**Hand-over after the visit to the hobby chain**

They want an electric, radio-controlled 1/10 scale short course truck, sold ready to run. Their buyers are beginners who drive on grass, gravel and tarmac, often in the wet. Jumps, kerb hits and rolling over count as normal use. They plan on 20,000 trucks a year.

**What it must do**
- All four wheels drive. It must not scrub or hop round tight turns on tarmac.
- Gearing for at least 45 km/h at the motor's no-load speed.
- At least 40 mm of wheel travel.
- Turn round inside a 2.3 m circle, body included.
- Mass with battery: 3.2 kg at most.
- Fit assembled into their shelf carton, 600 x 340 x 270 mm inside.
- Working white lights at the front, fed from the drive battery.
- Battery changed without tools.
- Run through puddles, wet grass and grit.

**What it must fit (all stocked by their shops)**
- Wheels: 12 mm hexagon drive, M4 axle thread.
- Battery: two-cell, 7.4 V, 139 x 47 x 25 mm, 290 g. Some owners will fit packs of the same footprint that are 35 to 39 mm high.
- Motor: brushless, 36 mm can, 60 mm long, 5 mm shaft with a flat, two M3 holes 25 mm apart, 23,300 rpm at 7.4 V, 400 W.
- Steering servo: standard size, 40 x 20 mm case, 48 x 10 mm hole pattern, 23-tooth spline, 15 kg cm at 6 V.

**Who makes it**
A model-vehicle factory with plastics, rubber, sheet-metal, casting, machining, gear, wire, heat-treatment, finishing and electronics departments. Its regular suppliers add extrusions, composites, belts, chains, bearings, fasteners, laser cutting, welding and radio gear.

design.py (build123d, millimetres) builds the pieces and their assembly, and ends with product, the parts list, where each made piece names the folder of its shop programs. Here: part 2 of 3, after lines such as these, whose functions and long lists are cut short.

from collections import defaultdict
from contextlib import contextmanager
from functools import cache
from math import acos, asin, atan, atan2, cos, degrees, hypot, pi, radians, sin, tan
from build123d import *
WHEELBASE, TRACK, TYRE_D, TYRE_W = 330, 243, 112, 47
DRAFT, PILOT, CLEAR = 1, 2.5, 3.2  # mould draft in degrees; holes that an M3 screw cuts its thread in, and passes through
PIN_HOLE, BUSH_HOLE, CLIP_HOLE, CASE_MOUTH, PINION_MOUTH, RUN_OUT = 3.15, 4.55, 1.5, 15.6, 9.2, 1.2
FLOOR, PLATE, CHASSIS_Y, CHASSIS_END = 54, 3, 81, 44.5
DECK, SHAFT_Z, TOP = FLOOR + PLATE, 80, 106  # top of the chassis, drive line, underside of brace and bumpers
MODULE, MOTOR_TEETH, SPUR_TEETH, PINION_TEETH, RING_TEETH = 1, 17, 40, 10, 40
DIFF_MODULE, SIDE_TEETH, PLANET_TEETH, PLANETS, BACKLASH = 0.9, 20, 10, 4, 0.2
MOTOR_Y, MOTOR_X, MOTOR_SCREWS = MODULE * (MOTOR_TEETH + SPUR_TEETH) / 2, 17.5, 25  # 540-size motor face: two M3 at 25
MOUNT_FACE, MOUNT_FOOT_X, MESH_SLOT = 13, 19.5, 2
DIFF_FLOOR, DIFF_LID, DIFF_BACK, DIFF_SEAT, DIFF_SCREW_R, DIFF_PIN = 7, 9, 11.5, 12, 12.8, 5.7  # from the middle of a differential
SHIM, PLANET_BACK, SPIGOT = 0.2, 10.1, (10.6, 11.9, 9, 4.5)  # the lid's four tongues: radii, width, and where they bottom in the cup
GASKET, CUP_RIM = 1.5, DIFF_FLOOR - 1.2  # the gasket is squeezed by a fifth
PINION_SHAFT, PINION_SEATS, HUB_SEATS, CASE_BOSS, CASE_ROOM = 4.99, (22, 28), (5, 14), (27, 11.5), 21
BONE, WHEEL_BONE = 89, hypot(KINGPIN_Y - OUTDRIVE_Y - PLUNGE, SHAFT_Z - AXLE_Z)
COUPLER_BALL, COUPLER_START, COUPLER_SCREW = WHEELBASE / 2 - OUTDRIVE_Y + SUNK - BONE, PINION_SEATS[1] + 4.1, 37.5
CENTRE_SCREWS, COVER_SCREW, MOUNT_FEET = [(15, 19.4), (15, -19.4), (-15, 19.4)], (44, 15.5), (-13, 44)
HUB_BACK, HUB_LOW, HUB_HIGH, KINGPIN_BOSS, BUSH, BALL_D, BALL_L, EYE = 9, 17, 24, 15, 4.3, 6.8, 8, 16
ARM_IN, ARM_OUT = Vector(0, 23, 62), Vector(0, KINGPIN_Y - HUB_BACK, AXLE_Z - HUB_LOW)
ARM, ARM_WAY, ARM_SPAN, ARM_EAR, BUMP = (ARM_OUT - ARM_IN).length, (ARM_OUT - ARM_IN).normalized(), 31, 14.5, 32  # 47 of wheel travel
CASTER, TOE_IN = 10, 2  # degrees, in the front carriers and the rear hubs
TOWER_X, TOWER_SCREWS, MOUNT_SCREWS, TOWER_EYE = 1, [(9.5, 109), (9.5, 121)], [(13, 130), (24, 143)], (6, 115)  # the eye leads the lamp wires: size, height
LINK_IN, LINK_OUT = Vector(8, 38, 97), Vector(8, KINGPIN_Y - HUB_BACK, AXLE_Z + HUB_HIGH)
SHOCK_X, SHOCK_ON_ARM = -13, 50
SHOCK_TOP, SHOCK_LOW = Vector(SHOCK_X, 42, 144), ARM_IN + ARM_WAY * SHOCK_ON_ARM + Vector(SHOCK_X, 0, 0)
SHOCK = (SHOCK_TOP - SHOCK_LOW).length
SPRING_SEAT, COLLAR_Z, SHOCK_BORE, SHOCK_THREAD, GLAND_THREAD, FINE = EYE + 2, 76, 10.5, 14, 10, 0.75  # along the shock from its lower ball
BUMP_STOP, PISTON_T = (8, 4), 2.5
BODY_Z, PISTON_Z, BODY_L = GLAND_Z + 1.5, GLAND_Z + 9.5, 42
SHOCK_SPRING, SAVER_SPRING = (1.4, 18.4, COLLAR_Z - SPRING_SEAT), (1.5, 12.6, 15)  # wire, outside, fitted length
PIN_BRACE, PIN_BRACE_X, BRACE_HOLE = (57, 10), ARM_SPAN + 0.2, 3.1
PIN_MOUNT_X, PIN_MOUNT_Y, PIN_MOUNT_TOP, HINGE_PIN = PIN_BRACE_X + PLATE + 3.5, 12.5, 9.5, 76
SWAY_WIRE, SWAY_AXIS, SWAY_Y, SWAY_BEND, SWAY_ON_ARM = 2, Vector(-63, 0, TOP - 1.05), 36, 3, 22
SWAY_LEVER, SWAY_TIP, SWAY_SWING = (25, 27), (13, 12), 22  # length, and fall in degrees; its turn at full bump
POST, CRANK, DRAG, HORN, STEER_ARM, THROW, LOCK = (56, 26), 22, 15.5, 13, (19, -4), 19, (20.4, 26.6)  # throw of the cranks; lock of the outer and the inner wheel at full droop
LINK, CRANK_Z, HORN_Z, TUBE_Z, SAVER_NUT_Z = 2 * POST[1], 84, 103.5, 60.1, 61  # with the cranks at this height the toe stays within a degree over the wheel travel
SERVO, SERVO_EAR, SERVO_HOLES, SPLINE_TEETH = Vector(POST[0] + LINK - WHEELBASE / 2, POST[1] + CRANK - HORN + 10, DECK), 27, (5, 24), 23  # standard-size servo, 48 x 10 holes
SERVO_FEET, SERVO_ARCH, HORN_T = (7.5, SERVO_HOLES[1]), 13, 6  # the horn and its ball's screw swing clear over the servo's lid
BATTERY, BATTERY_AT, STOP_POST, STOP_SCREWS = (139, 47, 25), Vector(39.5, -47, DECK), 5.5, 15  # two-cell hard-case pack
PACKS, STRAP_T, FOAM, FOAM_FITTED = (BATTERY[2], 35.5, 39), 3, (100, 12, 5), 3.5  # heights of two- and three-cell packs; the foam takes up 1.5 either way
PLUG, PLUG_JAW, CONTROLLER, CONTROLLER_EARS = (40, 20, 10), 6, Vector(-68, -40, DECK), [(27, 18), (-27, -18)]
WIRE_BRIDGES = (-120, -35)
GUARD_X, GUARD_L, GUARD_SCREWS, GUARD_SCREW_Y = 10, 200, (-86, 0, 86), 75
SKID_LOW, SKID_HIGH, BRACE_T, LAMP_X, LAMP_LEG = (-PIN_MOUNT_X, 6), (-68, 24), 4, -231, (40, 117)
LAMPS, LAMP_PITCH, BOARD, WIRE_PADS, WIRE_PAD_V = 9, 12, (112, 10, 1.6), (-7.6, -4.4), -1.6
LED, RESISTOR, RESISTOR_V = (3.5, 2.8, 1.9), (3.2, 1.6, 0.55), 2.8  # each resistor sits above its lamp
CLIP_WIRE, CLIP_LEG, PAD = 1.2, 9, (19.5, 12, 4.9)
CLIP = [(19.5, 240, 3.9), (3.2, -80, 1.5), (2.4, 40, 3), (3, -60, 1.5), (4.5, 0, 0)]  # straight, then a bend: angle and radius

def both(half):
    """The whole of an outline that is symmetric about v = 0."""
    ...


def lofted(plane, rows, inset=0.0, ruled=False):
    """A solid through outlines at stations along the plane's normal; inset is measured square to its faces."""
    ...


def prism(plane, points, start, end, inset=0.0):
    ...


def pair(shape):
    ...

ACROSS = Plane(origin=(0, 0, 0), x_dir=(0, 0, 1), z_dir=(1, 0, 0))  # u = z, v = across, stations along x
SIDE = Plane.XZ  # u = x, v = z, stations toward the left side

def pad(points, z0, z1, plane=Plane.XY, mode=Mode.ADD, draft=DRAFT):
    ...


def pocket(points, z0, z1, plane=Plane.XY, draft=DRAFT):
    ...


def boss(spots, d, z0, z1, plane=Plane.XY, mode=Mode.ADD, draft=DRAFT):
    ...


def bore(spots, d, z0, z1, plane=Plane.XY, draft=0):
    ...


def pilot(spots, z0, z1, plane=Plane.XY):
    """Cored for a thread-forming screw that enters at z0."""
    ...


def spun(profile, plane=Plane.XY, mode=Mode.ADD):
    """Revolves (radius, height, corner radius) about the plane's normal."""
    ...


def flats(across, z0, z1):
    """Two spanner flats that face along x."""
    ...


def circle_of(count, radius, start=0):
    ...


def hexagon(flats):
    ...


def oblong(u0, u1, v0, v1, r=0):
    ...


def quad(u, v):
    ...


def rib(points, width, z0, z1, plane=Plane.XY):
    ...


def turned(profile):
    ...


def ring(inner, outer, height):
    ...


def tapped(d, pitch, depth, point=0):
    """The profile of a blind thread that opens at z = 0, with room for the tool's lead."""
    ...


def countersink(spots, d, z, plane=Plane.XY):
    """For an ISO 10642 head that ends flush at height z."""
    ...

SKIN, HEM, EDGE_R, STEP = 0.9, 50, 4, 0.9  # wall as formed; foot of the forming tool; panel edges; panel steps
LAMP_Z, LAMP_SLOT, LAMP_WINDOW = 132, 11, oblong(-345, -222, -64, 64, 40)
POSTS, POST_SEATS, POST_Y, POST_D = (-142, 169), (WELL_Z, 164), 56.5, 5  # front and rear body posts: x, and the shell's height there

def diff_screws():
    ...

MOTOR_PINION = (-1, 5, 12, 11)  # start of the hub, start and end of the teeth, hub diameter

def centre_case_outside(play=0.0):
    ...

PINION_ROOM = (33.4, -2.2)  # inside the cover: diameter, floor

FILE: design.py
def make_pinion_cover():
    """One screw holds it against the centre case; with it off, the mesh is set and the pinion changed."""
    face, (room, floor) = MOUNT_FACE, PINION_ROOM
    with BuildPart() as part:
        boss([(MOTOR_Y, 0)], room + 3.6, face, floor - 1.8)
        rib([(MOTOR_Y, 0), COVER_SCREW], 4, face, 2)
        boss([COVER_SCREW], 6.8, face, 2)
        bore([(MOTOR_Y, 0)], room, face, floor, draft=DRAFT)
        spun(centre_case_outside(0.15), mode=Mode.SUBTRACT)
        pilot([COVER_SCREW], face, 4)
    return part.part


# ---------------------------------------------------------------- suspension
SWAY_KNEE = Vector(0, SWAY_Y) + Vector(SWAY_LEVER[0], 0).rotate(Axis.Y, SWAY_LEVER[1])
SWAY_WAY = Vector(1, 0).rotate(Axis.Y, SWAY_TIP[1])
SWAY_HALF = [Vector(0, SWAY_Y), SWAY_KNEE, SWAY_KNEE + SWAY_WAY * SWAY_TIP[0]]
SWAY_PATH = [Vector(p.X, -p.Y, p.Z) for p in SWAY_HALF[::-1]] + SWAY_HALF
SWAY_TOP = SWAY_AXIS + SWAY_HALF[-1] - SWAY_WAY * (BALL_L / 2 + 0.5)
SWAY_LOW, SWAY_SEAT = ARM_IN + ARM_WAY * SWAY_ON_ARM + Vector(SWAY_TOP.X, 0), -SWAY_TOP.X - BALL_L / 2


def make_sway_bar():
    """It turns about y in the skid plate's groove, and twists when one wheel rises more than the other."""
    with BuildPart() as part:
        with BuildLine():
            FilletPolyline(SWAY_PATH, radius=SWAY_BEND)
        with BuildSketch(Plane(SWAY_PATH[0], z_dir=SWAY_WAY)):
            Circle(SWAY_WIRE / 2)
        sweep()
    return part.part


def make_suspension_arm():
    """Lies along y from its inner pin; the same piece serves all four corners."""
    h, s, ball = 3, SHOCK_ON_ARM, (-SHOCK_X - BALL_L / 2, -SHOCK_X + BALL_L / 2)
    sides = lambda half: [half, [(-u, v, *r) for u, v, *r in half]]
    edge = [(21, 7, 2), (22.2, 0), (ARM_SPAN - 0.2, 0), (ARM_SPAN - 0.2, 6), (ball[1] + 3.8, s - 8), (ball[1] + 3.8, s + 7), (ARM_EAR - 0.2, ARM - 14), (ARM_EAR - 0.2, ARM), (8.4, ARM), (8.4, ARM - 9, 2)]
    windows = [[(-21, 10.5, 1), (21, 10.5, 1), (0, 23, 1)], [(-13, s - 11.5, 1), (13, s - 11.5, 1), (0, 27.5, 1)], oblong(-5.5, 5.5, s - 8, s - 4, 1), oblong(-5.5, 5.5, s + 4, s + 8, 1),
               [(-14, s + 11.5, 1), (14, s + 11.5, 1), (9, ARM - 12.5, 1), (-9, ARM - 12.5, 1)],
               *sides([(25.5, 12, 1), (18, s - 11.5, 1), (3.5, 25.2, 1)]), *sides(oblong(ball[0] - 0.05, ball[1] + 0.05, s - 8, s + 8, 1))]
    with BuildPart() as part:
        pad(edge + sides(edge)[1][::-1], 0, h)
        for window in windows:
            pocket(window, h, 0, draft=0.6)
        bore([(side * u, v) for side in (-1, 1) for u, v in ((25.8, 7.5), (13.3, ARM - 12))], 3, h, 0, draft=DRAFT)
        mirror(about=Plane.XY)
        for side in (-1, 1):
            boss([(0, 0)], 8, side * 22, side * ARM_SPAN, Plane.YZ, draft=0)
            boss([(ARM, 0)], 8, side * 8.2, side * ARM_EAR, Plane.YZ, draft=0)
            bore([(s, 0)], CLEAR, side * ball[1], side * 30, Plane.YZ)
            boss([(SWAY_ON_ARM, 0)], 6.6, side * 19, side * SWAY_SEAT, Plane.YZ, draft=0)
            bore([(SWAY_ON_ARM, 0)], PILOT, side * 19, side * SWAY_SEAT, Plane.YZ)
        bore([(0, 0), (ARM, 0)], PIN_HOLE, -ARM_SPAN, ARM_SPAN, Plane.YZ)
        bore([(s, 0)], PILOT, -ball[0], ball[0], Plane.YZ)
    return part.part


def pin_brace_outline():
    return oblong(-PIN_BRACE[0] / 2, PIN_BRACE[0] / 2, 0, PIN_BRACE[1], 3)


def make_pin_brace():
    """Steel: it ties the two hinge pins, and passes the arms' thrust to the screwed middle of the mount."""
    with BuildPart() as part:
        pad(pin_brace_outline(), 0, PLATE, draft=0)
        bore([(side * ARM_IN.Y, ARM_IN.Z - DECK) for side in (-1, 1)], BRACE_HOLE, 0, PLATE)
    return part.part


def make_pin_mount():
    """Stands on the chassis at v = 0, behind the brace; the pins' blind holes open toward -z."""
    y, v = ARM_IN.Y, ARM_IN.Z - DECK
    with BuildPart() as part:
        for z in (-2, 2):
            pad(oblong(-y, y, 0, 8.5), 0, z, draft=0)
        for z in (-3.5, 3.5):
            boss([(-y, v), (y, v)], 8, 0, z)
        screws = [(side * u, 0) for side in (-1, 1) for u in (PIN_MOUNT_Y, SKID_LOW[1])]
        boss(screws, 7, 0, -PIN_MOUNT_TOP, Plane.XZ, draft=0)
        bore([(-y, v), (y, v)], 3.05, -3.5, HINGE_PIN / 2 - PIN_MOUNT_X + 0.2)
        bore(screws, PILOT, 0, -PIN_MOUNT_TOP, Plane.XZ)
    return part.part


def make_hinge_pin():
    return turned(oblong(0, 1.5, -HINGE_PIN / 2, HINGE_PIN / 2))


def upright(width, pins=Plane.YZ):
    """The back of a hub, with bosses for the outer pin and the camber link: z outward from the kingpin, v up."""
    for z in (-HUB_BACK - 2, -HUB_BACK + 2):
        pad([(-7.8, -HUB_LOW), (7.8, -HUB_LOW), (7.8, -11), (width, -6, 5), (width, 9, 5), (3.8, 17, 5), (3.8, HUB_HIGH), (-3.8, HUB_HIGH), (-3.8, 17, 5), (-width, 9, 5), (-width, -6, 5), (-7.8, -11)], -HUB_BACK, z)
    boss([(-HUB_LOW, -HUB_BACK)], 7.6, -8, 8, pins, draft=0)
    boss([(HUB_HIGH, -HUB_BACK)], 7, -4, 4, pins, draft=0)


def upright_holes(pins=Plane.YZ):
    bore([(-HUB_LOW, -HUB_BACK)], PIN_HOLE, -9, 9, pins)
    bore([(HUB_HIGH, -HUB_BACK)], PILOT, -5, 5, pins)


def barrel(start):
    """The outside and the bore that take an axle's two bearings."""
    inner, outer = HUB_SEATS
    return ([(0, start), (10.2, start), (10, inner + 5), (8.6, outer - 1), (8.5, outer + 4), (0, outer + 4)],
            [(0, start - 3), (7.8, start - 3), (7.55, inner), (7.5, inner), (7.5, inner + 4), (6.6, inner + 4), (6.5, outer - 3), (5.2, outer - 2), (5.2, outer), (6, outer), (6, outer + 4), (0, outer + 4)])


def carrier_moulding(hand):
    """Its kingpin leans back; hand is 1 on the left and -1 on the right."""
    with BuildPart() as part:
        upright(9.6)
        for side in (-1, 1):
            lug = Plane.XZ.offset(side * (KINGPIN_BOSS + BUSH / 2))
            plan = prism(lug, [(-4.7, -HUB_BACK), (4.7, -HUB_BACK), (4.3, 4.4, 4), (-4.3, 4.4, 4)], -3, 3)
            add(Rot(0, 0, -hand * CASTER) * (plan & lofted(Plane.XY, {z: oblong(-5, 5, lug.origin.Y - half, lug.origin.Y + half) for z, half in ((-HUB_BACK, 2.04), (5, 1.9))})))
        for z in (-2, 2):
            pocket(oblong(-6.5, 6.5, -8, 9, 3), z - HUB_BACK, -HUB_BACK)
        upright_holes()
    return part.part


def carrier(hand):
    with BuildPart() as part:
        add(carrier_moulding(hand))
        bore([(0, 0)], BUSH_HOLE, -22, 22, Plane.XZ.rotated((0, 0, -hand * CASTER)))
    return part.part


def make_left_carrier():
    return carrier(1)


def make_right_carrier():
    return carrier(-1)


def toed(hand):
    """A rear hub's pins lie askew to its axle, for the toe-in."""
    return Plane.YZ.rotated((0, hand * TOE_IN, 0))


def rear_hub_moulding(hand):
    outside, inside = barrel(-HUB_BACK)
    with BuildPart() as part:
        upright(10.6, toed(hand))
        spun(outside)
        with BuildPart(mode=Mode.PRIVATE) as gussets:
            pad(oblong(-1.6, 1.6, -HUB_LOW - 3, HUB_HIGH), -HUB_BACK, 12)
            add(prism(Plane.YZ, [(-HUB_LOW - 1, -HUB_BACK), (HUB_HIGH - 1, -HUB_BACK), (HUB_HIGH - 1, -6), (8, 10), (-8, 10), (-HUB_LOW - 1, -6)], -2, 2), mode=Mode.INTERSECT)
        add(gussets.part)
        spun(inside, mode=Mode.SUBTRACT)
    return part.part


def rear_hub(hand):
    with BuildPart() as part:
        add(rear_hub_moulding(hand))
        upright_holes(toed(hand))
    return part.part


def make_left_rear_hub():
    return rear_hub(1)


def make_right_rear_hub():
    return rear_hub(-1)


def make_spindle():
    """Its back meets the carrier at 31 degrees of lock, before the cross joint binds."""
    (outside, inside), (x, z) = barrel(-2), STEER_ARM
    with BuildPart() as part:
        spun(outside)
        for side in (-1, 1):
            pad([(8, -1), (13, -1.5), (x, z - 2.5), (x + 1, z + 3), (9, 9)], 0, side * 2, Plane.XZ)
            boss([(x, z)], 7, 0, side * 4, Plane.XZ)
            boss([(0, 0)], 7.4, 0, side * KINGPIN_BOSS, Plane.XZ)
        spun(inside, mode=Mode.SUBTRACT)
        bore([(0, 0), (x, z)], PILOT, -KINGPIN_BOSS, KINGPIN_BOSS, Plane.XZ)
    return part.part


def either_side(spots):
    return [(side * y, z) for side in (-1, 1) for y, z in spots]


def tower_holes():
    return either_side([*TOWER_SCREWS, *MOUNT_SCREWS, (LINK_IN.Y, LINK_IN.Z), (SHOCK_TOP.Y, SHOCK_TOP.Z)])


TOWER = [(-u, v, r) for u, v, r in ((18, 103.5, 3), (32, 89.5, 5), (45, 89.5, 5), (44, 104, 5), (39, 114, 12), (50, 135, 12), (50, 151, 6), (18, 150, 6), (9, 138, 6))]
TOWER += [(-u, v, r) for u, v, r in TOWER[::-1]]

def make_shock_tower():
    with BuildPart() as part:
        pad(TOWER, 0, PLATE, draft=0)
        bore(tower_holes(), CLEAR, 0, PLATE)
        bore([(0, TOWER_EYE[1])], TOWER_EYE[0], 0, PLATE)
    return part.part


KINGPIN_BUSH = [(1.55, 0), (2.25, 0), (2.25, BUSH), (3.5, BUSH), (3.5, BUSH + 0.8), (1.55, BUSH + 0.8)]
EYE_HOLE, EYE_W, EYE_WASHER = 6.5, 5, (3.2, 9, 0.8)  # the shock's upper eye; its washer is ISO 7093
BUSH_START = -EYE_W / 2 - 0.2  # heights are from the middle of the eye toward the tower
SHOCK_BUSH = [(1.55, BUSH_START), (2.5, BUSH_START), (2.5, 3.4), (4, 3.4), (4, TOWER_X - SHOCK_X), (1.55, TOWER_X - SHOCK_X)]


def make_bush():
    return turned(KINGPIN_BUSH)


def make_shock_bush():
    return turned(SHOCK_BUSH)


def make_eye_liner():
    """The plastic bearing between the shock's eye and its bush."""
    return turned([(2.55, -EYE_W / 2), (EYE_HOLE / 2, -EYE_W / 2), (EYE_HOLE / 2, EYE_W / 2), (4.5, EYE_W / 2), (4.5, 3.3), (2.55, 3.3)])


GLAND_SHOULDER, COLLAR_THREAD = 7, 22
SHOCK_BODY = [(2.75, 0), (4.5, 0), (4.5, 1.2), (GLAND_THREAD / 2, 1.7), (GLAND_THREAD / 2, GLAND_SHOULDER), (6.3, GLAND_SHOULDER), (6.3, COLLAR_THREAD),
              (SHOCK_THREAD / 2, COLLAR_THREAD + 0.7), (SHOCK_THREAD / 2, BODY_L - 0.4), (6.6, BODY_L)]
SHOCK_FLOOR, CLIP_ROOM = PISTON_Z - BODY_Z, (7, 1)  # the lower E-clip, 6.3 across at most, sinks into the floor
SHOCK_BODY_BORE = [(SHOCK_BORE / 2, BODY_L), (SHOCK_BORE / 2, SHOCK_FLOOR), (CLIP_ROOM[0] / 2, SHOCK_FLOOR), (CLIP_ROOM[0] / 2, SHOCK_FLOOR - CLIP_ROOM[1]),
                   (1.55, SHOCK_FLOOR - CLIP_ROOM[1]), (1.55, 1.7), (2.75, 1.7)]
CAP_Z, CAP_DEPTH, GLAND_DEPTH = BODY_Z + BODY_L - 5, 6.2, 5.5
SHAFT_START, SHAFT_END, GROOVES = EYE - 7.5, PISTON_Z + 4.6, (PISTON_Z - 0.65, PISTON_Z + PISTON_T + 0.05)


def make_shock_body():  # body, cap, gland and collar are knurled for the fingers
    return turned(SHOCK_BODY + SHOCK_BODY_BORE)


CAP_EYE, CAP_NECK = SHOCK - CAP_Z, CAP_DEPTH + 3
SHOCK_CAP = [(8.5, 0), (8.5, CAP_DEPTH + 0.8), (5.3, CAP_NECK), (5.3, CAP_EYE + 3.3), (3.1, CAP_EYE + 5.5)]
GLAND, GLAND_HOLE, COLLAR = [(6.3, 0), (6.3, GLAND_DEPTH + 1), (5.8, GLAND_DEPTH + 1.5)], 3.3, (20, 5)
COLLAR_GROOVE = (15.6, 1.3)  # for the O-ring that brakes it on the thread


def make_shock_cap():
    with BuildPart() as part:
        spun([*tapped(SHOCK_THREAD, FINE, CAP_DEPTH), *SHOCK_CAP, (0, SHOCK_CAP[-1][1])])
        flats(EYE_W, CAP_NECK, SHOCK_CAP[-1][1])
        bore([(0, CAP_EYE)], EYE_HOLE, -5, 5, Plane.YZ)
    return part.part


def make_shock_gland():
    with BuildPart() as part:
        spun([*tapped(GLAND_THREAD, FINE, GLAND_DEPTH), *GLAND, (0, GLAND[-1][1])])
        bore([(0, 0)], GLAND_HOLE, 0, 8)
    return part.part


def make_shock_collar():
    (d, width), (floor, groove) = COLLAR, COLLAR_GROOVE
    with BuildPart() as part:
        spun(oblong(SHOCK_THREAD / 2, d / 2, 0, width))
        bore([(0, 0)], floor, (width - groove) / 2, (width + groove) / 2)
    return part.part


def make_shock_shaft():
    with BuildPart() as part:
        boss([(0, 0)], 3, SHAFT_START, SHAFT_END, draft=0)
        for z in GROOVES:
            spun(oblong(1.15, 2, z, z + 0.65), mode=Mode.SUBTRACT)
    return part.part


def make_piston():
    with BuildPart() as part:
        spun(oblong(1.55, SHOCK_BORE / 2 - 0.08, 0, PISTON_T))
        bore(circle_of(6, 3.9), 1, 0, PISTON_T)  # oil ways
    return part.part


def make_spring_cup():
    """Its socket sits on the shock's lower end; lifted off that, it slips away sideways and frees the spring."""
    with BuildPart() as part:
        spun([(1.6, 0), (3.1, 0), (3.15, -2), (4.5, -2), (4.55, 0), (9.6, 0), (9.6, 2), (7.7, 2), (7.6, 4.5), (6.5, 4.5), (6.4, 2), (1.6, 2)])
        for z in (-2, 4.5):
            pocket(oblong(0, 11, -1.55, 1.55), 0, z, draft=-DRAFT)
    return part.part


def make_bump_stop():
    return ring(2.8, *BUMP_STOP)  # it grips the shaft


def coil(wire, outer, length):
    return ring(outer - 2 * wire, outer, length)


def make_shock_spring():
    return coil(*SHOCK_SPRING)


# ---------------------------------------------------------------- steering, with heights above the floor
STEERING_POST = [(4, DECK), (4, TUBE_Z - 0.1), (2.48, TUBE_Z - 0.1), (2.48, TOP)]
SAVER_TUBE = [(2.51, TUBE_Z), (3.6, TUBE_Z), (4, TUBE_Z + 0.4), (4, HORN_Z), (6, HORN_Z), (6, TOP - 0.2), (2.51, TOP - 0.2)]
POST_THREAD, CRANK_BORE, SAVER_FOOT, POST_FLATS, TUBE_FLATS = 8, 5.02, SAVER_NUT_Z + 4 + SAVER_SPRING[2], 7, 10
SAVER_CAM, SAVER_WAIST = [(-8, 91), (0, 99, 2), (8, 91), (8, 110), (-8, 110)], 89.5


def make_steering_post():
    with BuildPart() as part:
        spun([(0, DECK), *STEERING_POST, (0, TOP)])
        flats(POST_FLATS, DECK, TUBE_Z)
        for end in (Plane.XY.offset(DECK), Plane((0, 0, TOP), z_dir=(0, 0, -1))):
            spun([*tapped(3, 0.5, POST_THREAD, 0.45), (0, 0)], end, Mode.SUBTRACT)
    return part.part


def make_saver_tube():
    with BuildPart() as part:
        spun(SAVER_TUBE)
        flats(TUBE_FLATS, HORN_Z, TOP)
    return part.part


def make_saver_spring():
    return coil(*SAVER_SPRING)


def crank_arm():
    pad([(0, -4.4), (0, 4.4), (-CRANK, 3.2), (-CRANK, -3.2)], CRANK_Z, CRANK_Z + 4)
    boss([(-CRANK, 0), (-DRAG, 0)], 7, CRANK_Z, CRANK_Z + 8)
    bore([(-CRANK, 0), (-DRAG, 0)], PILOT, CRANK_Z, CRANK_Z + 8)


def make_saver_crank():
    with BuildPart() as part:
        for z in (SAVER_FOOT, 99):
            boss([(0, 0)], 13.6, CRANK_Z, z)
        add(prism(Plane.YZ, SAVER_CAM, -8, 8), mode=Mode.SUBTRACT)
        crank_arm()
        for z in (SAVER_FOOT, 99):
            bore([(0, 0)], 8.28, z, SAVER_WAIST, draft=0.55)
    return part.part


def make_idler_crank():
    with BuildPart() as part:
        for z in (TUBE_Z, TOP - 0.2):
            boss([(0, 0)], 10, CRANK_Z, z)
        crank_arm()
        bore([(0, 0)], CRANK_BORE, TUBE_Z, TOP)
    return part.part


def lever(length, depth):
    pad([(-4.5, 0), (4.5, 0), (3.2, length), (-3.2, length)], HORN_Z, HORN_Z - 3.5)
    boss([(0, length)], 7, HORN_Z, HORN_Z - depth)
    bore([(0, length)], PILOT, HORN_Z, HORN_Z - depth)


def make_saver_arm():
    with BuildPart() as part:
        boss([(0, 0)], 13.6, HORN_Z, 91)
        add(prism(Plane.YZ, SAVER_CAM, -8, 8), mode=Mode.INTERSECT)
        lever(CRANK, 8)
        bore([(0, 0)], 8.15, 91, HORN_Z)
    return part.part


def spline(root, tip):
    return [p for pair_ in zip(circle_of(SPLINE_TEETH, tip), circle_of(SPLINE_TEETH, root, 180 / SPLINE_TEETH)) for p in pair_]


def make_servo_horn():
    with BuildPart() as part:
        boss([(0, 0)], 11, HORN_Z, HORN_Z - HORN_T)
        lever(HORN, HORN_T)
        pocket(spline(2.6, 2.9), HORN_Z - HORN_T, HORN_Z - 3, draft=0)  # 23-tooth servo spline
        bore([(0, 0)], CLEAR, HORN_Z - HORN_T, HORN_Z)
    return part.part


def make_servo_post():
    """The servo's lead passes between its legs."""
    tops, feet = ([(-x, 0), (x, 0)] for x in (SERVO_HOLES[0], SERVO_FEET[0]))
    with BuildPart() as part:
        boss(tops, 6.4, SERVO_ARCH, SERVO_EAR, draft=0.6)
        boss(feet, 6.4, SERVO_ARCH, 0, draft=0.6)
        pad(oblong(-SERVO_HOLES[0], SERVO_HOLES[0], -1.5, 1.5), SERVO_ARCH, SERVO_EAR, draft=0.6)
        boss(feet, 6.4, SERVO_ARCH, SERVO_ARCH + 2, draft=0.6)
        pilot(tops, SERVO_EAR, SERVO_ARCH + 2)
        pilot(feet, 0, SERVO_ARCH - 1)
    return part.part


def on_axles(spots):
    """Places that are given for an axle, on both sides and at both ends of the truck."""
    return [(end * (x - WHEELBASE / 2), side * y) for end in (1, -1) for x, y in spots for side in (-1, 1)]


def stop_x(end):
    return BATTERY_AT.X + end * (BATTERY[0] / 2 + 0.3)


def chassis_holes():
    return [*on_axles([CASE_BOSS, (-CASE_BOSS[0], CASE_BOSS[1]), (PIN_MOUNT_X, PIN_MOUNT_Y), (-PIN_MOUNT_X, PIN_MOUNT_Y)]), *on_axles([POST])[:2],
            *((GUARD_X + x, side * GUARD_SCREW_Y) for x in GUARD_SCREWS for side in (-1, 1)), *((MOUNT_FOOT_X, y) for y in MOUNT_FEET),
            *((SERVO.X + x, SERVO.Y + y) for x, y in quad(*SERVO_FEET)), *((CONTROLLER.X + x, CONTROLLER.Y + y) for x, y in CONTROLLER_EARS),
            *((stop_x(end) + end * 3.5, BATTERY_AT.Y + side * STOP_SCREWS) for end in (-1, 1) for side in (-1, 1))]


CHASSIS = both([(-WHEELBASE / 2 - CHASSIS_END, 19.5, 4), (-142, 19.5, 4), (-135, 23, 6), (-92, CHASSIS_Y, 8),
                (119, CHASSIS_Y, 10), (124, 40, 10), (135, 22, 6), (142, 19.5, 4), (WHEELBASE / 2 + CHASSIS_END, 19.5, 4)])
CHASSIS_OPENINGS, CHASSIS_RIB = [(-117, -27, -12, 12), (-96, -44, 29, 61), (-87, -49, -61, -20), (-37, 8, 22, 46), (28, 111, 18, 67), (29, 117, -15, 11)], 7  # clear of the battery; a rib splits each in two


def make_chassis():
    with BuildPart() as part:
        pad(CHASSIS, 0, PLATE, draft=0)
        for x0, x1, y0, y1 in CHASSIS_OPENINGS:
            middle = (x0 + x1) / 2
            for a, b in ((x0, middle - CHASSIS_RIB / 2), (middle + CHASSIS_RIB / 2, x1)):
                pocket(oblong(a, b, y0, y1, 5), 0, PLATE, draft=0)
        bore(chassis_holes(), CLEAR, 0, PLATE)
        countersink([(x, -y) for x, y in chassis_holes()], 3, 0, Plane.XY * Rot(180, 0, 0))
    return part.part


def make_side_guard():
    """Stands on the chassis with its screws along x and its wall toward -y."""
    half, wall = GUARD_L / 2, GUARD_SCREW_Y - CHASSIS_Y + 1
    with BuildPart() as part:
        pad(oblong(-half, half, wall, wall + 2.6), 0, 21)
        add(prism(SIDE, [(-half, 0), (half, 0), (half, 12, 3), (half - 14, 20, 6), (14 - half, 20, 6), (-half, 12, 3)], -10, 10), mode=Mode.INTERSECT)
        pad(oblong(1 - half, half - 1, wall - 1, 0.5), 0, 2.5)
        boss([(x, 0) for x in GUARD_SCREWS], 6.8, 0, 10)
        for x in (-60, -40, -20, 20, 40, 60):
            pad(oblong(x - 0.9, x + 0.9, wall + 1.5, 0.2), 0, 16)
        pilot([(x, 0) for x in GUARD_SCREWS], 0, 8.5)
    return part.part


def core_ways(plans, top):
    """Openings through which the mould's core reaches the underside of a bridge or a barb."""
    with BuildPart() as part:
        for plan in plans:
            pad(plan, 0, top)
    return part.part


WIRE_WAYS = [oblong(x - 2.5, x + 2.5, -6.8, 6.8) for x in WIRE_BRIDGES], 6
JAW_Y, JAW_TOP = PLUG[1] / 2 + 0.1, STRAP_T + PLUG[2] + 0.1
JAW_WAYS = [oblong(-PLUG_JAW - 0.5, PLUG_JAW + 0.5, side * (JAW_Y - 3), side * (JAW_Y + 0.25)) for side in (-1, 1)], JAW_TOP


def make_top_brace():
    (case, y), post = on_axles([CASE_BOSS])[1], on_axles([POST])[1]
    with BuildPart() as part:
        pad(both([(case - 4, y + 4.5, 4), (post[0] - 4, post[1] + 6, 5), (post[0] + 6, post[1] + 6, 5), (post[0] + 26, 10, 20), (-case - 24, 10, 20), (-case - 6, y + 4.5, 6), (-case + 4, y + 4.5, 4)]), 0, 3)
        for side in (-1, 1):
            pad(oblong(case + 8, -case - 8, side * 7.5 - 1, side * 7.5 + 1), 3, 8)
        for x in range(-80, 101, 45):
            pocket(oblong(x - 16, x + 16, -4, 4, 3.5), 3, 0)
        for x in WIRE_BRIDGES:  # the thin leads run under these, between the ribs
            pad(oblong(x - 2, x + 2, -7.5, 7.5), WIRE_WAYS[1], 8)
        add(core_ways(*WIRE_WAYS), mode=Mode.SUBTRACT)
        spots = on_axles([CASE_BOSS]) + on_axles([POST])[:2]
        boss(spots, 7.5, 3, BRACE_T)
        bore(spots, CLEAR, 0, BRACE_T)
    return part.part


def bumper(bars, depth):
    """A lattice that is screwed to the axle case and to the skid plate."""
    spots = both([(-CASE_BOSS[0], CASE_BOSS[1]), SKID_HIGH])
    with BuildPart() as part:
        for bar in bars:
            rib(bar, 3.2, 0, depth)
        add(part.part.mirror(Plane.XZ))
        boss(spots, 9.5, 0, depth)
        bore(spots, 6.4, depth, BRACE_T)
        bore(spots, CLEAR, 0, BRACE_T)
    return part.part


def make_front_bumper():
    root, x, (y, z) = (-CASE_BOSS[0], CASE_BOSS[1]), LAMP_X + WHEELBASE / 2, LAMP_LEG
    with BuildPart() as part:
        add(bumper([[(root[0], 0), root, SKID_HIGH, (-78, 30)], [(-80, 0), (-78, 30), (-73, 62), (-66, 88)], [root, (-62, y), (-73, 62)], [(SKID_HIGH[0], 0), SKID_HIGH]], 6))
        for side in (-y, y):
            pad(oblong(x - 0.1, x + 8, side - 3.3, side + 3.3), 0, z - TOP + 3.3, draft=0.6)
            pocket(oblong(x + 1.8, x + 6.1, side - 1.4, side + 1.4), 0, z - TOP - 3)
        bore([(-y, z - TOP), (y, z - TOP)], PILOT, x - 1, x + 9, Plane.YZ)
    return part.part


def make_rear_bumper():
    root = (-CASE_BOSS[0], CASE_BOSS[1])
    return bumper([[(root[0], 0), root, SKID_HIGH, (-86, 30), (-104, 30)], [(-104, 0), (-104, 30), (-104, 80), (-104, 114)], [(-86, 0), (-86, 30), (-86, 60), (-104, 80)], [SKID_HIGH, (-86, 60)]], 9)


SKID_Z = DECK + PIN_MOUNT_TOP
SKID = [(SKID_LOW[0] + 3.5, SKID_Z + 3), (-CHASSIS_END - 2, SKID_Z + 3), (SKID_HIGH[0] + 8, TOP), (SKID_HIGH[0] - 5, TOP)]  # its upper face
SWAY_GROOVE = [(SWAY_AXIS.X + u, SWAY_AXIS.Z + v) for u, v in quad(SWAY_WIRE / 2 + 0.05, SWAY_WIRE / 2 + 0.05)]


def make_skid_plate():
    """Its ramp runs down to the underside of the chassis; the bumper shuts the sway bar into the groove in its top."""
    (a, _), (b, _), (c, _), (d, _) = SKID
    toe = -CHASSIS_END - 0.2
    with BuildPart() as part:
        add(prism(SIDE, [*SKID, (d, TOP - 3), (c - 5, TOP - 3), (b - 2, SKID_Z), (toe - 1.8, FLOOR), (toe - 0.2, FLOOR), (toe, SKID_Z), (a, SKID_Z)], -40, 40))
        add(prism(ACROSS, both([(FLOOR, 16.5), (SKID_Z, 17.5), (TOP, 32)]), -80, 0), mode=Mode.INTERSECT)
        boss(both([SKID_HIGH]), 6.8, TOP - 3, TOP - 10.5)
        add(prism(SIDE, SWAY_GROOVE, -40, 40), mode=Mode.SUBTRACT)
        bore(both([SKID_LOW]), CLEAR, SKID_Z, SKID_Z + 3)
        pilot(both([SKID_HIGH]), TOP, TOP - 9)
    return part.part


def body_mount(reach, seat, clip):
    """It lies across the truck, u sideways and v up, and its four bosses reach along z to the tower."""
    (low, high), knee, tie = MOUNT_SCREWS, (36, 151.5), 157
    with BuildPart() as part:
        for side in (-3.5, 3.5):
            rib([(0, low[1]), low, high, knee, (POST_Y, knee[1])], 4, 0, side)
            pad(oblong(-1, POST_Y, tie - 1.5, tie + 1.5), 0, side)
            pad([high, knee, (POST_Y, knee[1]), (POST_Y, tie), (high[0], tie)], 0, side / 3)
        spun([(0, knee[1] - 1), (2.8, knee[1] - 1), (2.8, seat - 1.6), (4.6, seat - 1.6), (4.6, seat), (POST_D / 2, seat), (POST_D / 2, clip + 3.6, 2.2), (0, clip + 3.6)], Plane((POST_Y, 0, 0), (1, 0, 0), (0, 1, 0)))
        for z in (reach, -4):
            boss(MOUNT_SCREWS, 7.6, 0, z)
        pilot(MOUNT_SCREWS, reach, reach - 9)
        if reach > 9:
            bore(MOUNT_SCREWS, 3.6, -4, reach - 9, draft=DRAFT)
        bore([(clip, 0)], CLIP_HOLE, POST_Y - 3, POST_Y + 3, Plane.YZ)
        mirror(about=Plane.YZ)
    return part.part


MOUNT_REACH = (POSTS[0] + WHEELBASE / 2 - TOWER_X - PLATE, POSTS[1] - WHEELBASE / 2 + TOWER_X)
CLIP_Z = (POST_SEATS[0] + PAD[2] + CLIP_WIRE / 2, POST_SEATS[1] + CLIP_WIRE / 2)
POST_HOLES, STRAP_HOLES = [z + (CLIP_HOLE - CLIP_WIRE) / 2 for z in CLIP_Z], [high + FOAM_FITTED + STRAP_T + CLIP_HOLE / 2 for high in PACKS]


def make_front_body_mount():
    return body_mount(MOUNT_REACH[0], POST_SEATS[0] - SKIN, POST_HOLES[0])


def make_rear_body_mount():
    return body_mount(MOUNT_REACH[1], POST_SEATS[1] - SKIN, POST_HOLES[1])


def make_body_pad():
    with BuildPart() as part:
        with BuildSketch():
            SlotOverall(*PAD[:2])
        extrude(amount=PAD[2], taper=8)
        with BuildSketch(Plane.XY.offset(PAD[2])):
            SlotOverall(PAD[0] - 7, PAD[1] - 5)
        extrude(amount=-2.6, taper=8, mode=Mode.SUBTRACT)
        bore([(0, 0)], POST_D + 0.3, 0, PAD[2])
    return part.part


def make_clip():
    """Its straight leg lies along x through the post at the origin."""
    with BuildPart() as part:
        with BuildLine():
            at, way = Vector(-CLIP_LEG, 0), Vector(1, 0)
            for straight, angle, radius in CLIP:
                at = Line(at, at + way * straight) @ 1
                if angle:
                    arc = JernArc(at, way, radius, angle)
                    at, way = arc @ 1, arc % 1
        with BuildSketch(Plane.YZ.offset(-CLIP_LEG)):
            Circle(CLIP_WIRE / 2)
        sweep()
    return part.part


def make_battery_stop():
    """The battery ends at x = 0 and lies toward -x."""
    y, high = BATTERY[1] / 2 + 0.2, BATTERY[2] + FOAM_FITTED
    with BuildPart() as part:
        pad(oblong(0, 2.8, -y - 2.6, y + 2.6), 0, 12)
        for side in (-1, 1):
            pad(oblong(-7, 2, side * y, side * (y + 2.4)), 0, 10)
        boss([(3.5, -STOP_SCREWS), (3.5, STOP_SCREWS)], 6.6, 0, 10)
        boss([(STOP_POST, 0)], 9.6, 0, high)
        spun([(0, high), (POST_D / 2 + 0.05, high), (POST_D / 2 - 0.2, STRAP_HOLES[-1] + 4, 2), (0, STRAP_HOLES[-1] + 4)], Plane.XY * Pos(STOP_POST, 0))
        bore([(STOP_POST, 0)], 5.2, 0, high - 2.5, draft=DRAFT)
        pilot([(3.5, -STOP_SCREWS), (3.5, STOP_SCREWS)], 0, 8.5)
        bore([(STOP_POST, z) for z in STRAP_HOLES], CLIP_HOLE, -3, 3, Plane.XZ)
    return part.part

def make_battery_strap():
    """The battery's plug snaps between two jaws on its back."""
    x, (length, width, _), y, top = stop_x(1) - BATTERY_AT.X + STOP_POST, PLUG, JAW_Y, JAW_TOP
    jaw = [(y - 0.6, 0), (y + 2, 0), (y + 1.4, top + 2), (y + 0.5, top + 2), (y - 0.6, top + 0.4)]
    with BuildPart() as part:
        pad([(-x - 6, -6, 5), (0, -13, 200), (x + 6, -6, 5), (x + 6, 6, 5), (0, 13, 200), (-x - 6, 6, 5)], 0, STRAP_T)
        for side in (-1, 1):
            pocket([(side * 26, -6, 2), (side * 58, -4, 2), (side * 58, 4, 2), (side * 26, 6, 2)], STRAP_T, 0)
            pad(oblong(side * (length / 2 + 0.2), side * (length / 2 + 2.2), -3, 3), STRAP_T, STRAP_T + 2.5)
        add(pair(prism(Plane.YZ, jaw, -PLUG_JAW, PLUG_JAW) & lofted(Plane.XY, {z: oblong(-w, w, 0, width) for z, w in ((0, PLUG_JAW), (top + 2, PLUG_JAW - 0.3))})))
        add(core_ways(*JAW_WAYS), mode=Mode.SUBTRACT)
        bore([(-x, 0), (x, 0)], POST_D + 0.3, 0, STRAP_T)
    return part.part


# ---------------------------------------------------------------- light bar: u across, v up, z forward from its back
LAMP_FLOOR, LAMP_DEPTH, WIRE_SLOT = 2, 8, oblong(WIRE_PADS[0] - 2, WIRE_PADS[1] + 2, WIRE_PAD_V - 2, WIRE_PAD_V + 2, 1)


def make_lamp_housing():
    (w, h, _), (y, z) = BOARD, LAMP_LEG
    with BuildPart() as part:
        pad(oblong(-w / 2 - 2.2, w / 2 + 2.2, -h / 2 - 2.2, h / 2 + 2.2, 1.5), 0, LAMP_DEPTH)
        for side in (-y, y):
            pad(oblong(side - 4.5, side + 4.5, z - LAMP_Z - 4, -h / 2, 2), 0, 3)
        pocket(oblong(-w / 2 - 0.3, w / 2 + 0.3, -h / 2 - 0.3, h / 2 + 0.3), LAMP_DEPTH, LAMP_FLOOR)
        pocket(WIRE_SLOT, LAMP_FLOOR, 0)
        bore([(-y, z - LAMP_Z), (y, z - LAMP_Z)], CLEAR, 0, 3)
    return part.part


def make_lamp_lens():
    """Its skirt holds the board down."""
    w, h, t = BOARD
    with BuildPart() as part:
        pad(oblong(-w / 2 - 0.15, w / 2 + 0.15, -h / 2 - 0.15, h / 2 + 0.15), LAMP_DEPTH, LAMP_FLOOR + t)
        pocket(oblong(-w / 2 + 0.9, w / 2 - 0.9, -h / 2 + 0.9, h / 2 - 0.9), LAMP_FLOOR + t, LAMP_DEPTH - 1.4)
        with Locations(*[((k - (LAMPS - 1) / 2) * LAMP_PITCH, 0, LAMP_DEPTH - 3.5) for k in range(LAMPS)]):  # a lens before each lamp
            Sphere(4.3, arc_size1=48, align=None)
    return part.part


def make_lamp_board():
    with BuildPart() as part:
        Box(*BOARD, align=(Align.CENTER, Align.CENTER, Align.MIN))
        bore([(x, WIRE_PAD_V) for x in WIRE_PADS], 1, 0, BOARD[2])
    return part.part


def make_lamp():
    return Box(*LED, align=(Align.CENTER, Align.CENTER, Align.MIN))


def make_lamp_resistor():
    return Box(*RESISTOR, align=(Align.CENTER, Align.CENTER, Align.MIN))


def make_screw(head, d, length):
    r = d / 2
    crown = {"button": [(0.95 * d, 0), (0.95 * d, 0.3), (0.7 * d, 0.4 * d), (0.4 * d, 0.55 * d)], "cap": [(2.75, 0), (2.75, 3)],
             "countersunk": [(1.12 * d, 0)], "set": [(r, 0)]}[head]
    neck, top = [(r, -0.62 * d)] if head == "countersunk" else [] if head == "set" else [(r, 0)], crown[-1][1]
    with BuildPart() as part:
        spun([(0, -length), (r - 0.3, -length), (r, 0.3 - length), *neck, *crown, (0, top)])
        pocket(hexagon(r if head == "set" else d * 2 / 3), top, top - 1.1, draft=0)
    return part.part


def make_nut(d, flats, height, nylon=0):
    with BuildPart() as part:
        pad(hexagon(flats), 0, height, draft=0)
        if nylon:
            spun([(0, height), (flats / 2 - 0.2, height), (flats / 2 - 0.2, height + nylon, 0.7), (0, height + nylon)])
        bore([(0, 0)], d, 0, height + nylon)
    return part.part


def make_wheel_nut():
    with BuildPart() as part:
        spun([(2, 0), (5, 0), (5, 0.6), (3.4, 1.2), (2, 1.2)])
        add(Pos(0, 0, 0.6) * make_nut(4, 7, 3.2, 1.8))
    return part.part


def make_turnbuckle(length):
    with BuildPart() as part:
        add(make_pin(3, length))
        pad(hexagon(4), -1.5, 1.5, draft=0)
    return part.part


def make_bearing_ring(size, outer):
    (bore_d, d, width), play = size, 0.04 * outer
    r, edge, seat = (0.7 * bore_d + 0.3 * d) / 2 + play, 1.2 - play, (d if outer else bore_d) / 2
    return turned([(seat, 0), (r, 0), (r, edge), (r + 1, edge), (r + 1, width - edge), (r, width - edge), (r, width), (seat, width)])


def make_rod_end(hole):
    """Its ball lies at the origin with its screw along x."""
    with BuildPart() as part:
        spun([(0, 0), (5.3, 0), (5.2, 1.7), (0, 1.7)], Plane.YZ)
        mirror(about=Plane.YZ)
        spun([(0, 3.6), (1.6, 3.6), (3, 7.5), (3, EYE), (0, EYE)])
        Sphere(BALL_D / 2 + 0.05, rotation=(0, 90, 0), mode=Mode.SUBTRACT)
        bore([(0, 0)], BALL_D - 0.35, -3, 3, Plane.YZ)
        bore([(0, 0)], hole, EYE, 7.5)
    return part.part


def make_pivot_ball(hole):
    with BuildPart() as part:
        Sphere(BALL_D / 2)
        Cylinder(2.3, BALL_L)
        Cylinder(hole / 2, BALL_L, mode=Mode.SUBTRACT)
    return part.part


def make_o_ring(bore_d, cord):
    return Torus((bore_d + cord) / 2, cord / 2)


def make_e_clip():
    with BuildPart() as part:
        spun(oblong(1.15, 3, 0, 0.6))
        pocket([(0.5, -0.97), (3, -1.6), (3, 1.6), (0.5, 0.97)], 0, 0.6, draft=0)
    return part.part


def make_pin(d, length):
    return turned(oblong(0, d / 2, -length / 2, length / 2))


def make_motor():
    with BuildPart() as part:
        spun([(2.55, -1.5), (6.5, -1.5), (6.5, 0), (18, 0, 1), (18, 60, 1), (0, 60), (0, 8), (2.55, 8)])
        pad(oblong(-9, 9, 12, 21, 2), 50, 59, draft=0)  # phase terminals
        bore([(0, -MOTOR_SCREWS / 2), (0, MOTOR_SCREWS / 2)], 3, 0, 7)
    return part.part


def make_motor_shaft():
    with BuildPart() as part:
        boss([(0, 0)], 5, -18, 7.9, draft=0)
        pocket(oblong(-3, 3, 2, 3), -18, -3, draft=0)
    return part.part


def make_servo():
    with BuildPart() as part:
        pad(oblong(-10, 10, -20, 20, 1.5), 0.5, 38.5, draft=0)
        pad(oblong(-9, 9, -27.5, 27.5, 1.5), SERVO_EAR, SERVO_EAR + 2.5, draft=0)
        pad(oblong(-3, 3, -24, -19, 1), 3, 8, draft=0)  # grommet of the lead
        bore(quad(*SERVO_HOLES), 3.4, SERVO_EAR, SERVO_EAR + 3)
        bore([(0, -10)], 6.1, 38.5, 32)
    return part.part


def make_servo_shaft():
    with BuildPart() as part:
        boss([(0, 0)], 6, DECK + 32.1, HORN_Z - 6.5, draft=0)
        pad(spline(2.55, 2.85), HORN_Z - 6.5, HORN_Z - 3, draft=0)
        bore([(0, 0)], 3, HORN_Z - 3, HORN_Z - 10)
    return part.part


def make_controller():
    with BuildPart() as part:
        pad(oblong(-23, 23, -25, 25, 4), 0, 27, draft=0)
        pad(oblong(-17, 17, -25, 8, 3), 27, 38, draft=0)
        spun(oblong(7, 15, 36, 38), Plane.XY * Pos(0, -9), Mode.SUBTRACT)  # fan
        for x, y in CONTROLLER_EARS:
            pad(oblong(0, x * 1.13, y - 4, y + 4, 3), 0, 3, draft=0)
        bore(CONTROLLER_EARS, CLEAR, 0, 3)
    return part.part


def make_receiver():
    with BuildPart() as part:
        add(make_box(33, 22, 13))
        boss([(-13, 7)], 1.6, 13, 45, draft=0)  # aerial
    return part.part


def make_grommet():
    d = TOWER_EYE[0]
    with BuildPart() as part:
        spun(oblong(d / 2 - 1.2, d / 2 + 1.2, -1, PLATE + 1, 0.4))
        spun(oblong(d / 2, d, 0, PLATE), mode=Mode.SUBTRACT)
    return part.part


def make_potting():
    """Seals the light bar's slot and grips its wires."""
    with BuildPart() as part:
        pad(WIRE_SLOT, LAMP_FLOOR, 0)
        bore([(u, WIRE_PAD_V) for u in WIRE_PADS], 1, 0, LAMP_FLOOR)
    return part.part


def make_box(length, width, height):
    with BuildPart() as part:
        pad(oblong(-length / 2, length / 2, -width / 2, width / 2, 2), 0, height, draft=0)
    return part.part


# ---------------------------------------------------------------- putting it together, in the order of assembly
X, Y, Z = Vector(1, 0, 0), Vector(0, 1, 0), Vector(0, 0, 1)
AXLES = {"front": Pos(-WHEELBASE / 2, 0, 0), "rear": Pos(WHEELBASE / 2, 0, 0) * Rot(0, 0, 180)}
FLIP, KINGPIN = Rot(180, 0, 0), Z.rotate(Axis.Y, CASTER)
CORNERS = [f"{end} {side}" for end in AXLES for side in ("left", "right")]
AT_REST = {"steering": 0} | {f"{name} arm": 0 for name in CORNERS}  # held by the servo and the springs
STEERED = {f"{name} arm": 2 for name in CORNERS}  # the caster presses a steered tyre down, and the springs give
places, bodies, steps = defaultdict(list), defaultdict(list), [[]]
joins, joints, limbs, loops, couples, stops, springs, wheels = ([] for _ in range(8))


def corner_name(end, side):
    return f"{end} {'left' if (side < 0) == (end == 'front') else 'right'}"


def spot(at, z=Z, x=None):
    """A place whose z and x point these ways."""
    z = Vector(z).normalized()
    return Plane(at, z_dir=z, x_dir=x and x - z * x.dot(z)).location


def world(place, way):
    return (place * Pos(way)).position - place.position


def fit(piece, place, body="frame", way=Z, travel=25, **how):
    """Adds a copy, which comes in from `way` in its own coordinates, and gives its name."""
    places[piece].append(place)
    name = f"{piece}-{len(places[piece])}"
    bodies[body].append(name)
    steps[-1].append({"put": [name], **(how or {"from": world(place, way), "travel": travel})})
    return name


def with_last():
    """The copy just added goes in with the one before it."""
    last = steps[-1].pop()
    steps[-1][-1]["put"] += last["put"]


@contextmanager
def group(name, way, travel):
    steps.append([])
    yield
    built = steps.pop()
    steps[-1] += [{"group": name, "steps": built}, {"put": [f"@{name}"], "from": way, "travel": travel}]


def screw(kind, place, body="frame", locked_in=None):
    """In a metal thread it is set with locking compound."""
    name = fit(kind, place, body, travel=int(kind.rpartition("x")[2]) + 2)
    if locked_in:
        joins.append([name, locked_in, "glue"])


def from_below(kind, frame, spots, locked_in=None):
    for x, y in spots:
        screw(kind, frame * Pos(x, y, FLOOR) * FLIP, locked_in=locked_in)


def bearing(kind, place, turning, still, way):
    fit(f"{kind.capitalize()} bearing inner ring", place, turning, way, 45)
    fit(f"{kind.capitalize()} bearing outer ring", place, still)
    with_last()


def joint(name, on, place, kind="hinge", **more):
    joints.append({"name": name, "type": kind, "on": on, "moves": name, "at": place.position, "axis": world(place, Z), **more})


def alone(*names):
    return {name: value for name, value in AT_REST.items() if name not in names}


def loop(first, second, place, **more):
    loops.append({"between": [first, second], "at": place.position, "axis": world(place, Z), **more})


def couple(follows, drive, ratio, *between, **more):
    couples.append({"follows": follows, "drive": drive, "ratio": ratio, "between": between, **more})


def differential(name, place, gear, outputs, axis):
    """Gives the name of its big gear."""
    side_gears = []

    def output(side, housing, body):
        fit(housing, place, name)
        bearing("differential", side * Pos(0, 0, DIFF_SEAT), name, "frame", Z)
        fit("O-ring 5x1", side * Pos(0, 0, DIFF_FLOOR + 0.6), name, -Z)
        fit("Outdrive", side, body)
        fit("Side shim", side * Pos(0, 0, DIFF_FLOOR - SHIM), name, -Z)
        fit("Pin 2x8", side * spot((0, 0, DIFF_PIN), X), body, path=[world(side, X) * 6.52, world(side, -Z) * 25])
        side_gears.append(fit("Side gear", side, body, -Z))

    output(place * FLIP, "Differential cup", outputs[0])
    with group(f"{name} planets", world(place, Z), 25):
        fit("Cross", place, name)
        for arm in (place * spot((0, 0, 0), (u, v, 0), Z) for u, v in circle_of(PLANETS, 1)):
            planet = fit("Planet", arm, name, travel=10)
            fit("Planet shim", arm * Pos(0, 0, PLANET_BACK), name, travel=5)
    fit("Differential oil", place * Pos(0, 0, -DIFF_FLOOR), name, in_place="poured")
    fit("Differential gasket", place * Pos(0, 0, (DIFF_FLOOR + CUP_RIM - GASKET) / 2), name)
    with group(f"{name} lid", world(place, Z), 25):
        output(place, "Differential lid", outputs[1])
    wheel = fit(gear, place, name, travel=35)
    for u, v in diff_screws():
        screw("Countersunk screw M2.5x12", place * Pos(u, v, DIFF_BACK), name)
    for body in (name, *outputs):
        joint(body, "frame", spot(place.position, axis))
    for body, side_gear in zip(outputs, side_gears):
        couple(body, name, 1, side_gear, planet, planet=True)
    return wheel


def drive_shaft(name, output, follower, start, end, out, across):
    """It swings in the cup of an output and slides in that of the follower; gives the name of the pin there."""
    place = spot(start, end - start, across)
    joint(name, output, spot(start, out), "ball", range={"tilt": [-35, 35], "lean": [-35, 35], "turn": [-2, 2]})
    loop(follower, name, spot(end, across), type="slot", along=out)
    with group(name, out, 30):
        shaft = fit("Drive shaft", place, name)
        pins = [fit("Pin 2.5x12", place * spot((0, 0, z), X), name, travel=14) for z in (0, BONE)]
    joins.extend([pin, shaft, "press"] for pin in pins)
    return pins[1]


def centre_drive():
    line = spot((0, 0, SHAFT_Z), X, Y)
    motor = line * Pos(MOTOR_Y, 0, 0)
    joint("motor", "frame", motor * FLIP, after=AT_REST)
    with group("centre drive", Z, 60):
        mount = fit("Motor mount", line)
        with group("centre differential", -X, 50):
            spur = differential("centre", line, "Spur", ("front output", "rear output"), -X)
        fit("Centre case", line, way=-Z, travel=50)
        for u, v in CENTRE_SCREWS:
            screw("Button screw M3x12", line * Pos(u, v, MOTOR_X))
        fit("Motor", motor * Pos(0, 0, MOTOR_X))
        fit("Motor shaft", motor * Pos(0, 0, MOTOR_X), "motor")
        with_last()
        for seat in (motor * Pos(0, v, MOUNT_FACE) * FLIP for v in (-MOTOR_SCREWS / 2, MOTOR_SCREWS / 2)):
            fit("Washer M3", seat)
            screw("Cap screw M3x10", seat * Pos(0, 0, 0.5))
        pinion = fit("Motor pinion", motor * Rot(0, 0, 180), "motor", -Z)
        screw("Set screw M3x4", motor * spot((0, 6, sum(MOTOR_PINION[:2]) / 2), Y), "motor", pinion)
        fit("Pinion cover", line, way=-Z)  # once the mesh is set with paper and the motor's screws are tight
        screw("Button screw M3x12", line * Pos(*COVER_SCREW, MOTOR_X))
    from_below("Countersunk machine screw M3x8", Pos(), [(MOUNT_FOOT_X, y) for y in MOUNT_FEET], mount)
    couple("centre", "motor", -MOTOR_TEETH / SPUR_TEETH, spur, pinion)


def axle(end, frame):
    middle, out = frame * Pos(0, 0, SHAFT_Z), world(frame, -X)
    line, across = middle * spot((0, 0, 0), X, Y), middle * spot((0, 0, 0), Y, X)
    shaft, corners = f"{end} pinion", {side: corner_name(end, side) for side in (-1, 1)}
    pin = drive_shaft(f"{end} shaft", f"{end} output", shaft, *((line * Pos(0, 0, z)).position for z in (COUPLER_BALL + BONE, COUPLER_BALL)), out, world(frame, Y))
    joint(shaft, "frame", spot(middle.position, -X))
    with group(f"{end} gearbox", out, 40):
        fit("Lower case", middle * FLIP)
        with group(f"{end} gears", Z, 40):
            ring_gear = differential(end, across, "Ring gear", [f"{name} output" for name in corners.values()], -Y)
            with group(shaft, -out, 20):
                pinion = fit("Bevel pinion", line, shaft)
                for z in PINION_SEATS:
                    bearing("pinion", line * Pos(0, 0, z), shaft, "frame", Z)  # a slide fit, between the pinion's shoulder and the coupler
                coupler = fit("Coupler", line, shaft)
                screw("Set screw M3x4", line * spot((0, 6, COUPLER_SCREW), Y), shaft, coupler)
                couple(shaft, f"{end} output", 1, coupler, pin)
        fit("Upper case", middle)
    from_below("Countersunk screw M3x35", frame, quad(*CASE_BOSS))
    couple(end, shaft, -PINION_TEETH / RING_TEETH, ring_gear, pinion)
    tower = frame * spot((TOWER_X, 0, 0), X, Y)
    fit("Shock tower", tower, way=Y)
    if end == "front":
        fit("Grommet", tower * Pos(0, TOWER_EYE[1]), way=-Z, travel=8)
    for y, z in either_side(TOWER_SCREWS):
        screw("Button screw M3x12", tower * Pos(y, z) * FLIP)
    for x in (1, -1):
        fit("Pin brace", frame * spot((x * PIN_BRACE_X, 0, DECK), X * x, Y * x), travel=10)
        fit("Pin mount", frame * spot((x * PIN_MOUNT_X, 0, DECK), X * x, Y * x))
        from_below("Countersunk screw M3x10", frame, both([(x * PIN_MOUNT_X, PIN_MOUNT_Y)]))
        for side in (-1, 1) * (x > 0):
            here = Vector(0, side * ARM_IN.Y, ARM_IN.Z)
            fit("Suspension arm", frame * spot(here, (0, -side * ARM_WAY.Z, ARM_WAY.Y), X * side), f"{corners[side]} arm", Y, 40)
            fit("Hinge pin", frame * spot(here, X), way=-Z, travel=HINGE_PIN + 5)
    for side, name in corners.items():
        corner(name, frame, side)


def rod_end(place, axis, body, holder, pieces=("Rod end", "Pivot ball")):
    """Gives the names of the eye and its ball."""
    names = fit(pieces[0], place, body, -Z, 12), fit(pieces[1], spot(place.position, axis), holder)
    with_last()
    return names


def link(name, length, a, b, axis, way, holders, far_axis=None):
    """A turnbuckle with two ball ends, jointed to the two holders; gives the balls' places."""
    with group(name, way, 20):
        fit(f"Turnbuckle M3x{length}", spot((a + b) / 2, b - a), name)
        for here, there, bolt, holder in ((a, b, axis, holders[0]), (b, a, far_axis or axis, holders[1])):
            rod_end(spot(here, there - here, bolt), bolt, name, holder)
    joint(name, holders[0], spot(a, b - a), "ball", range=[-45, 45])
    loop(name, holders[1], spot(b, far_axis or axis), type="ball")
    return spot(a, axis), spot(b, far_axis or axis)
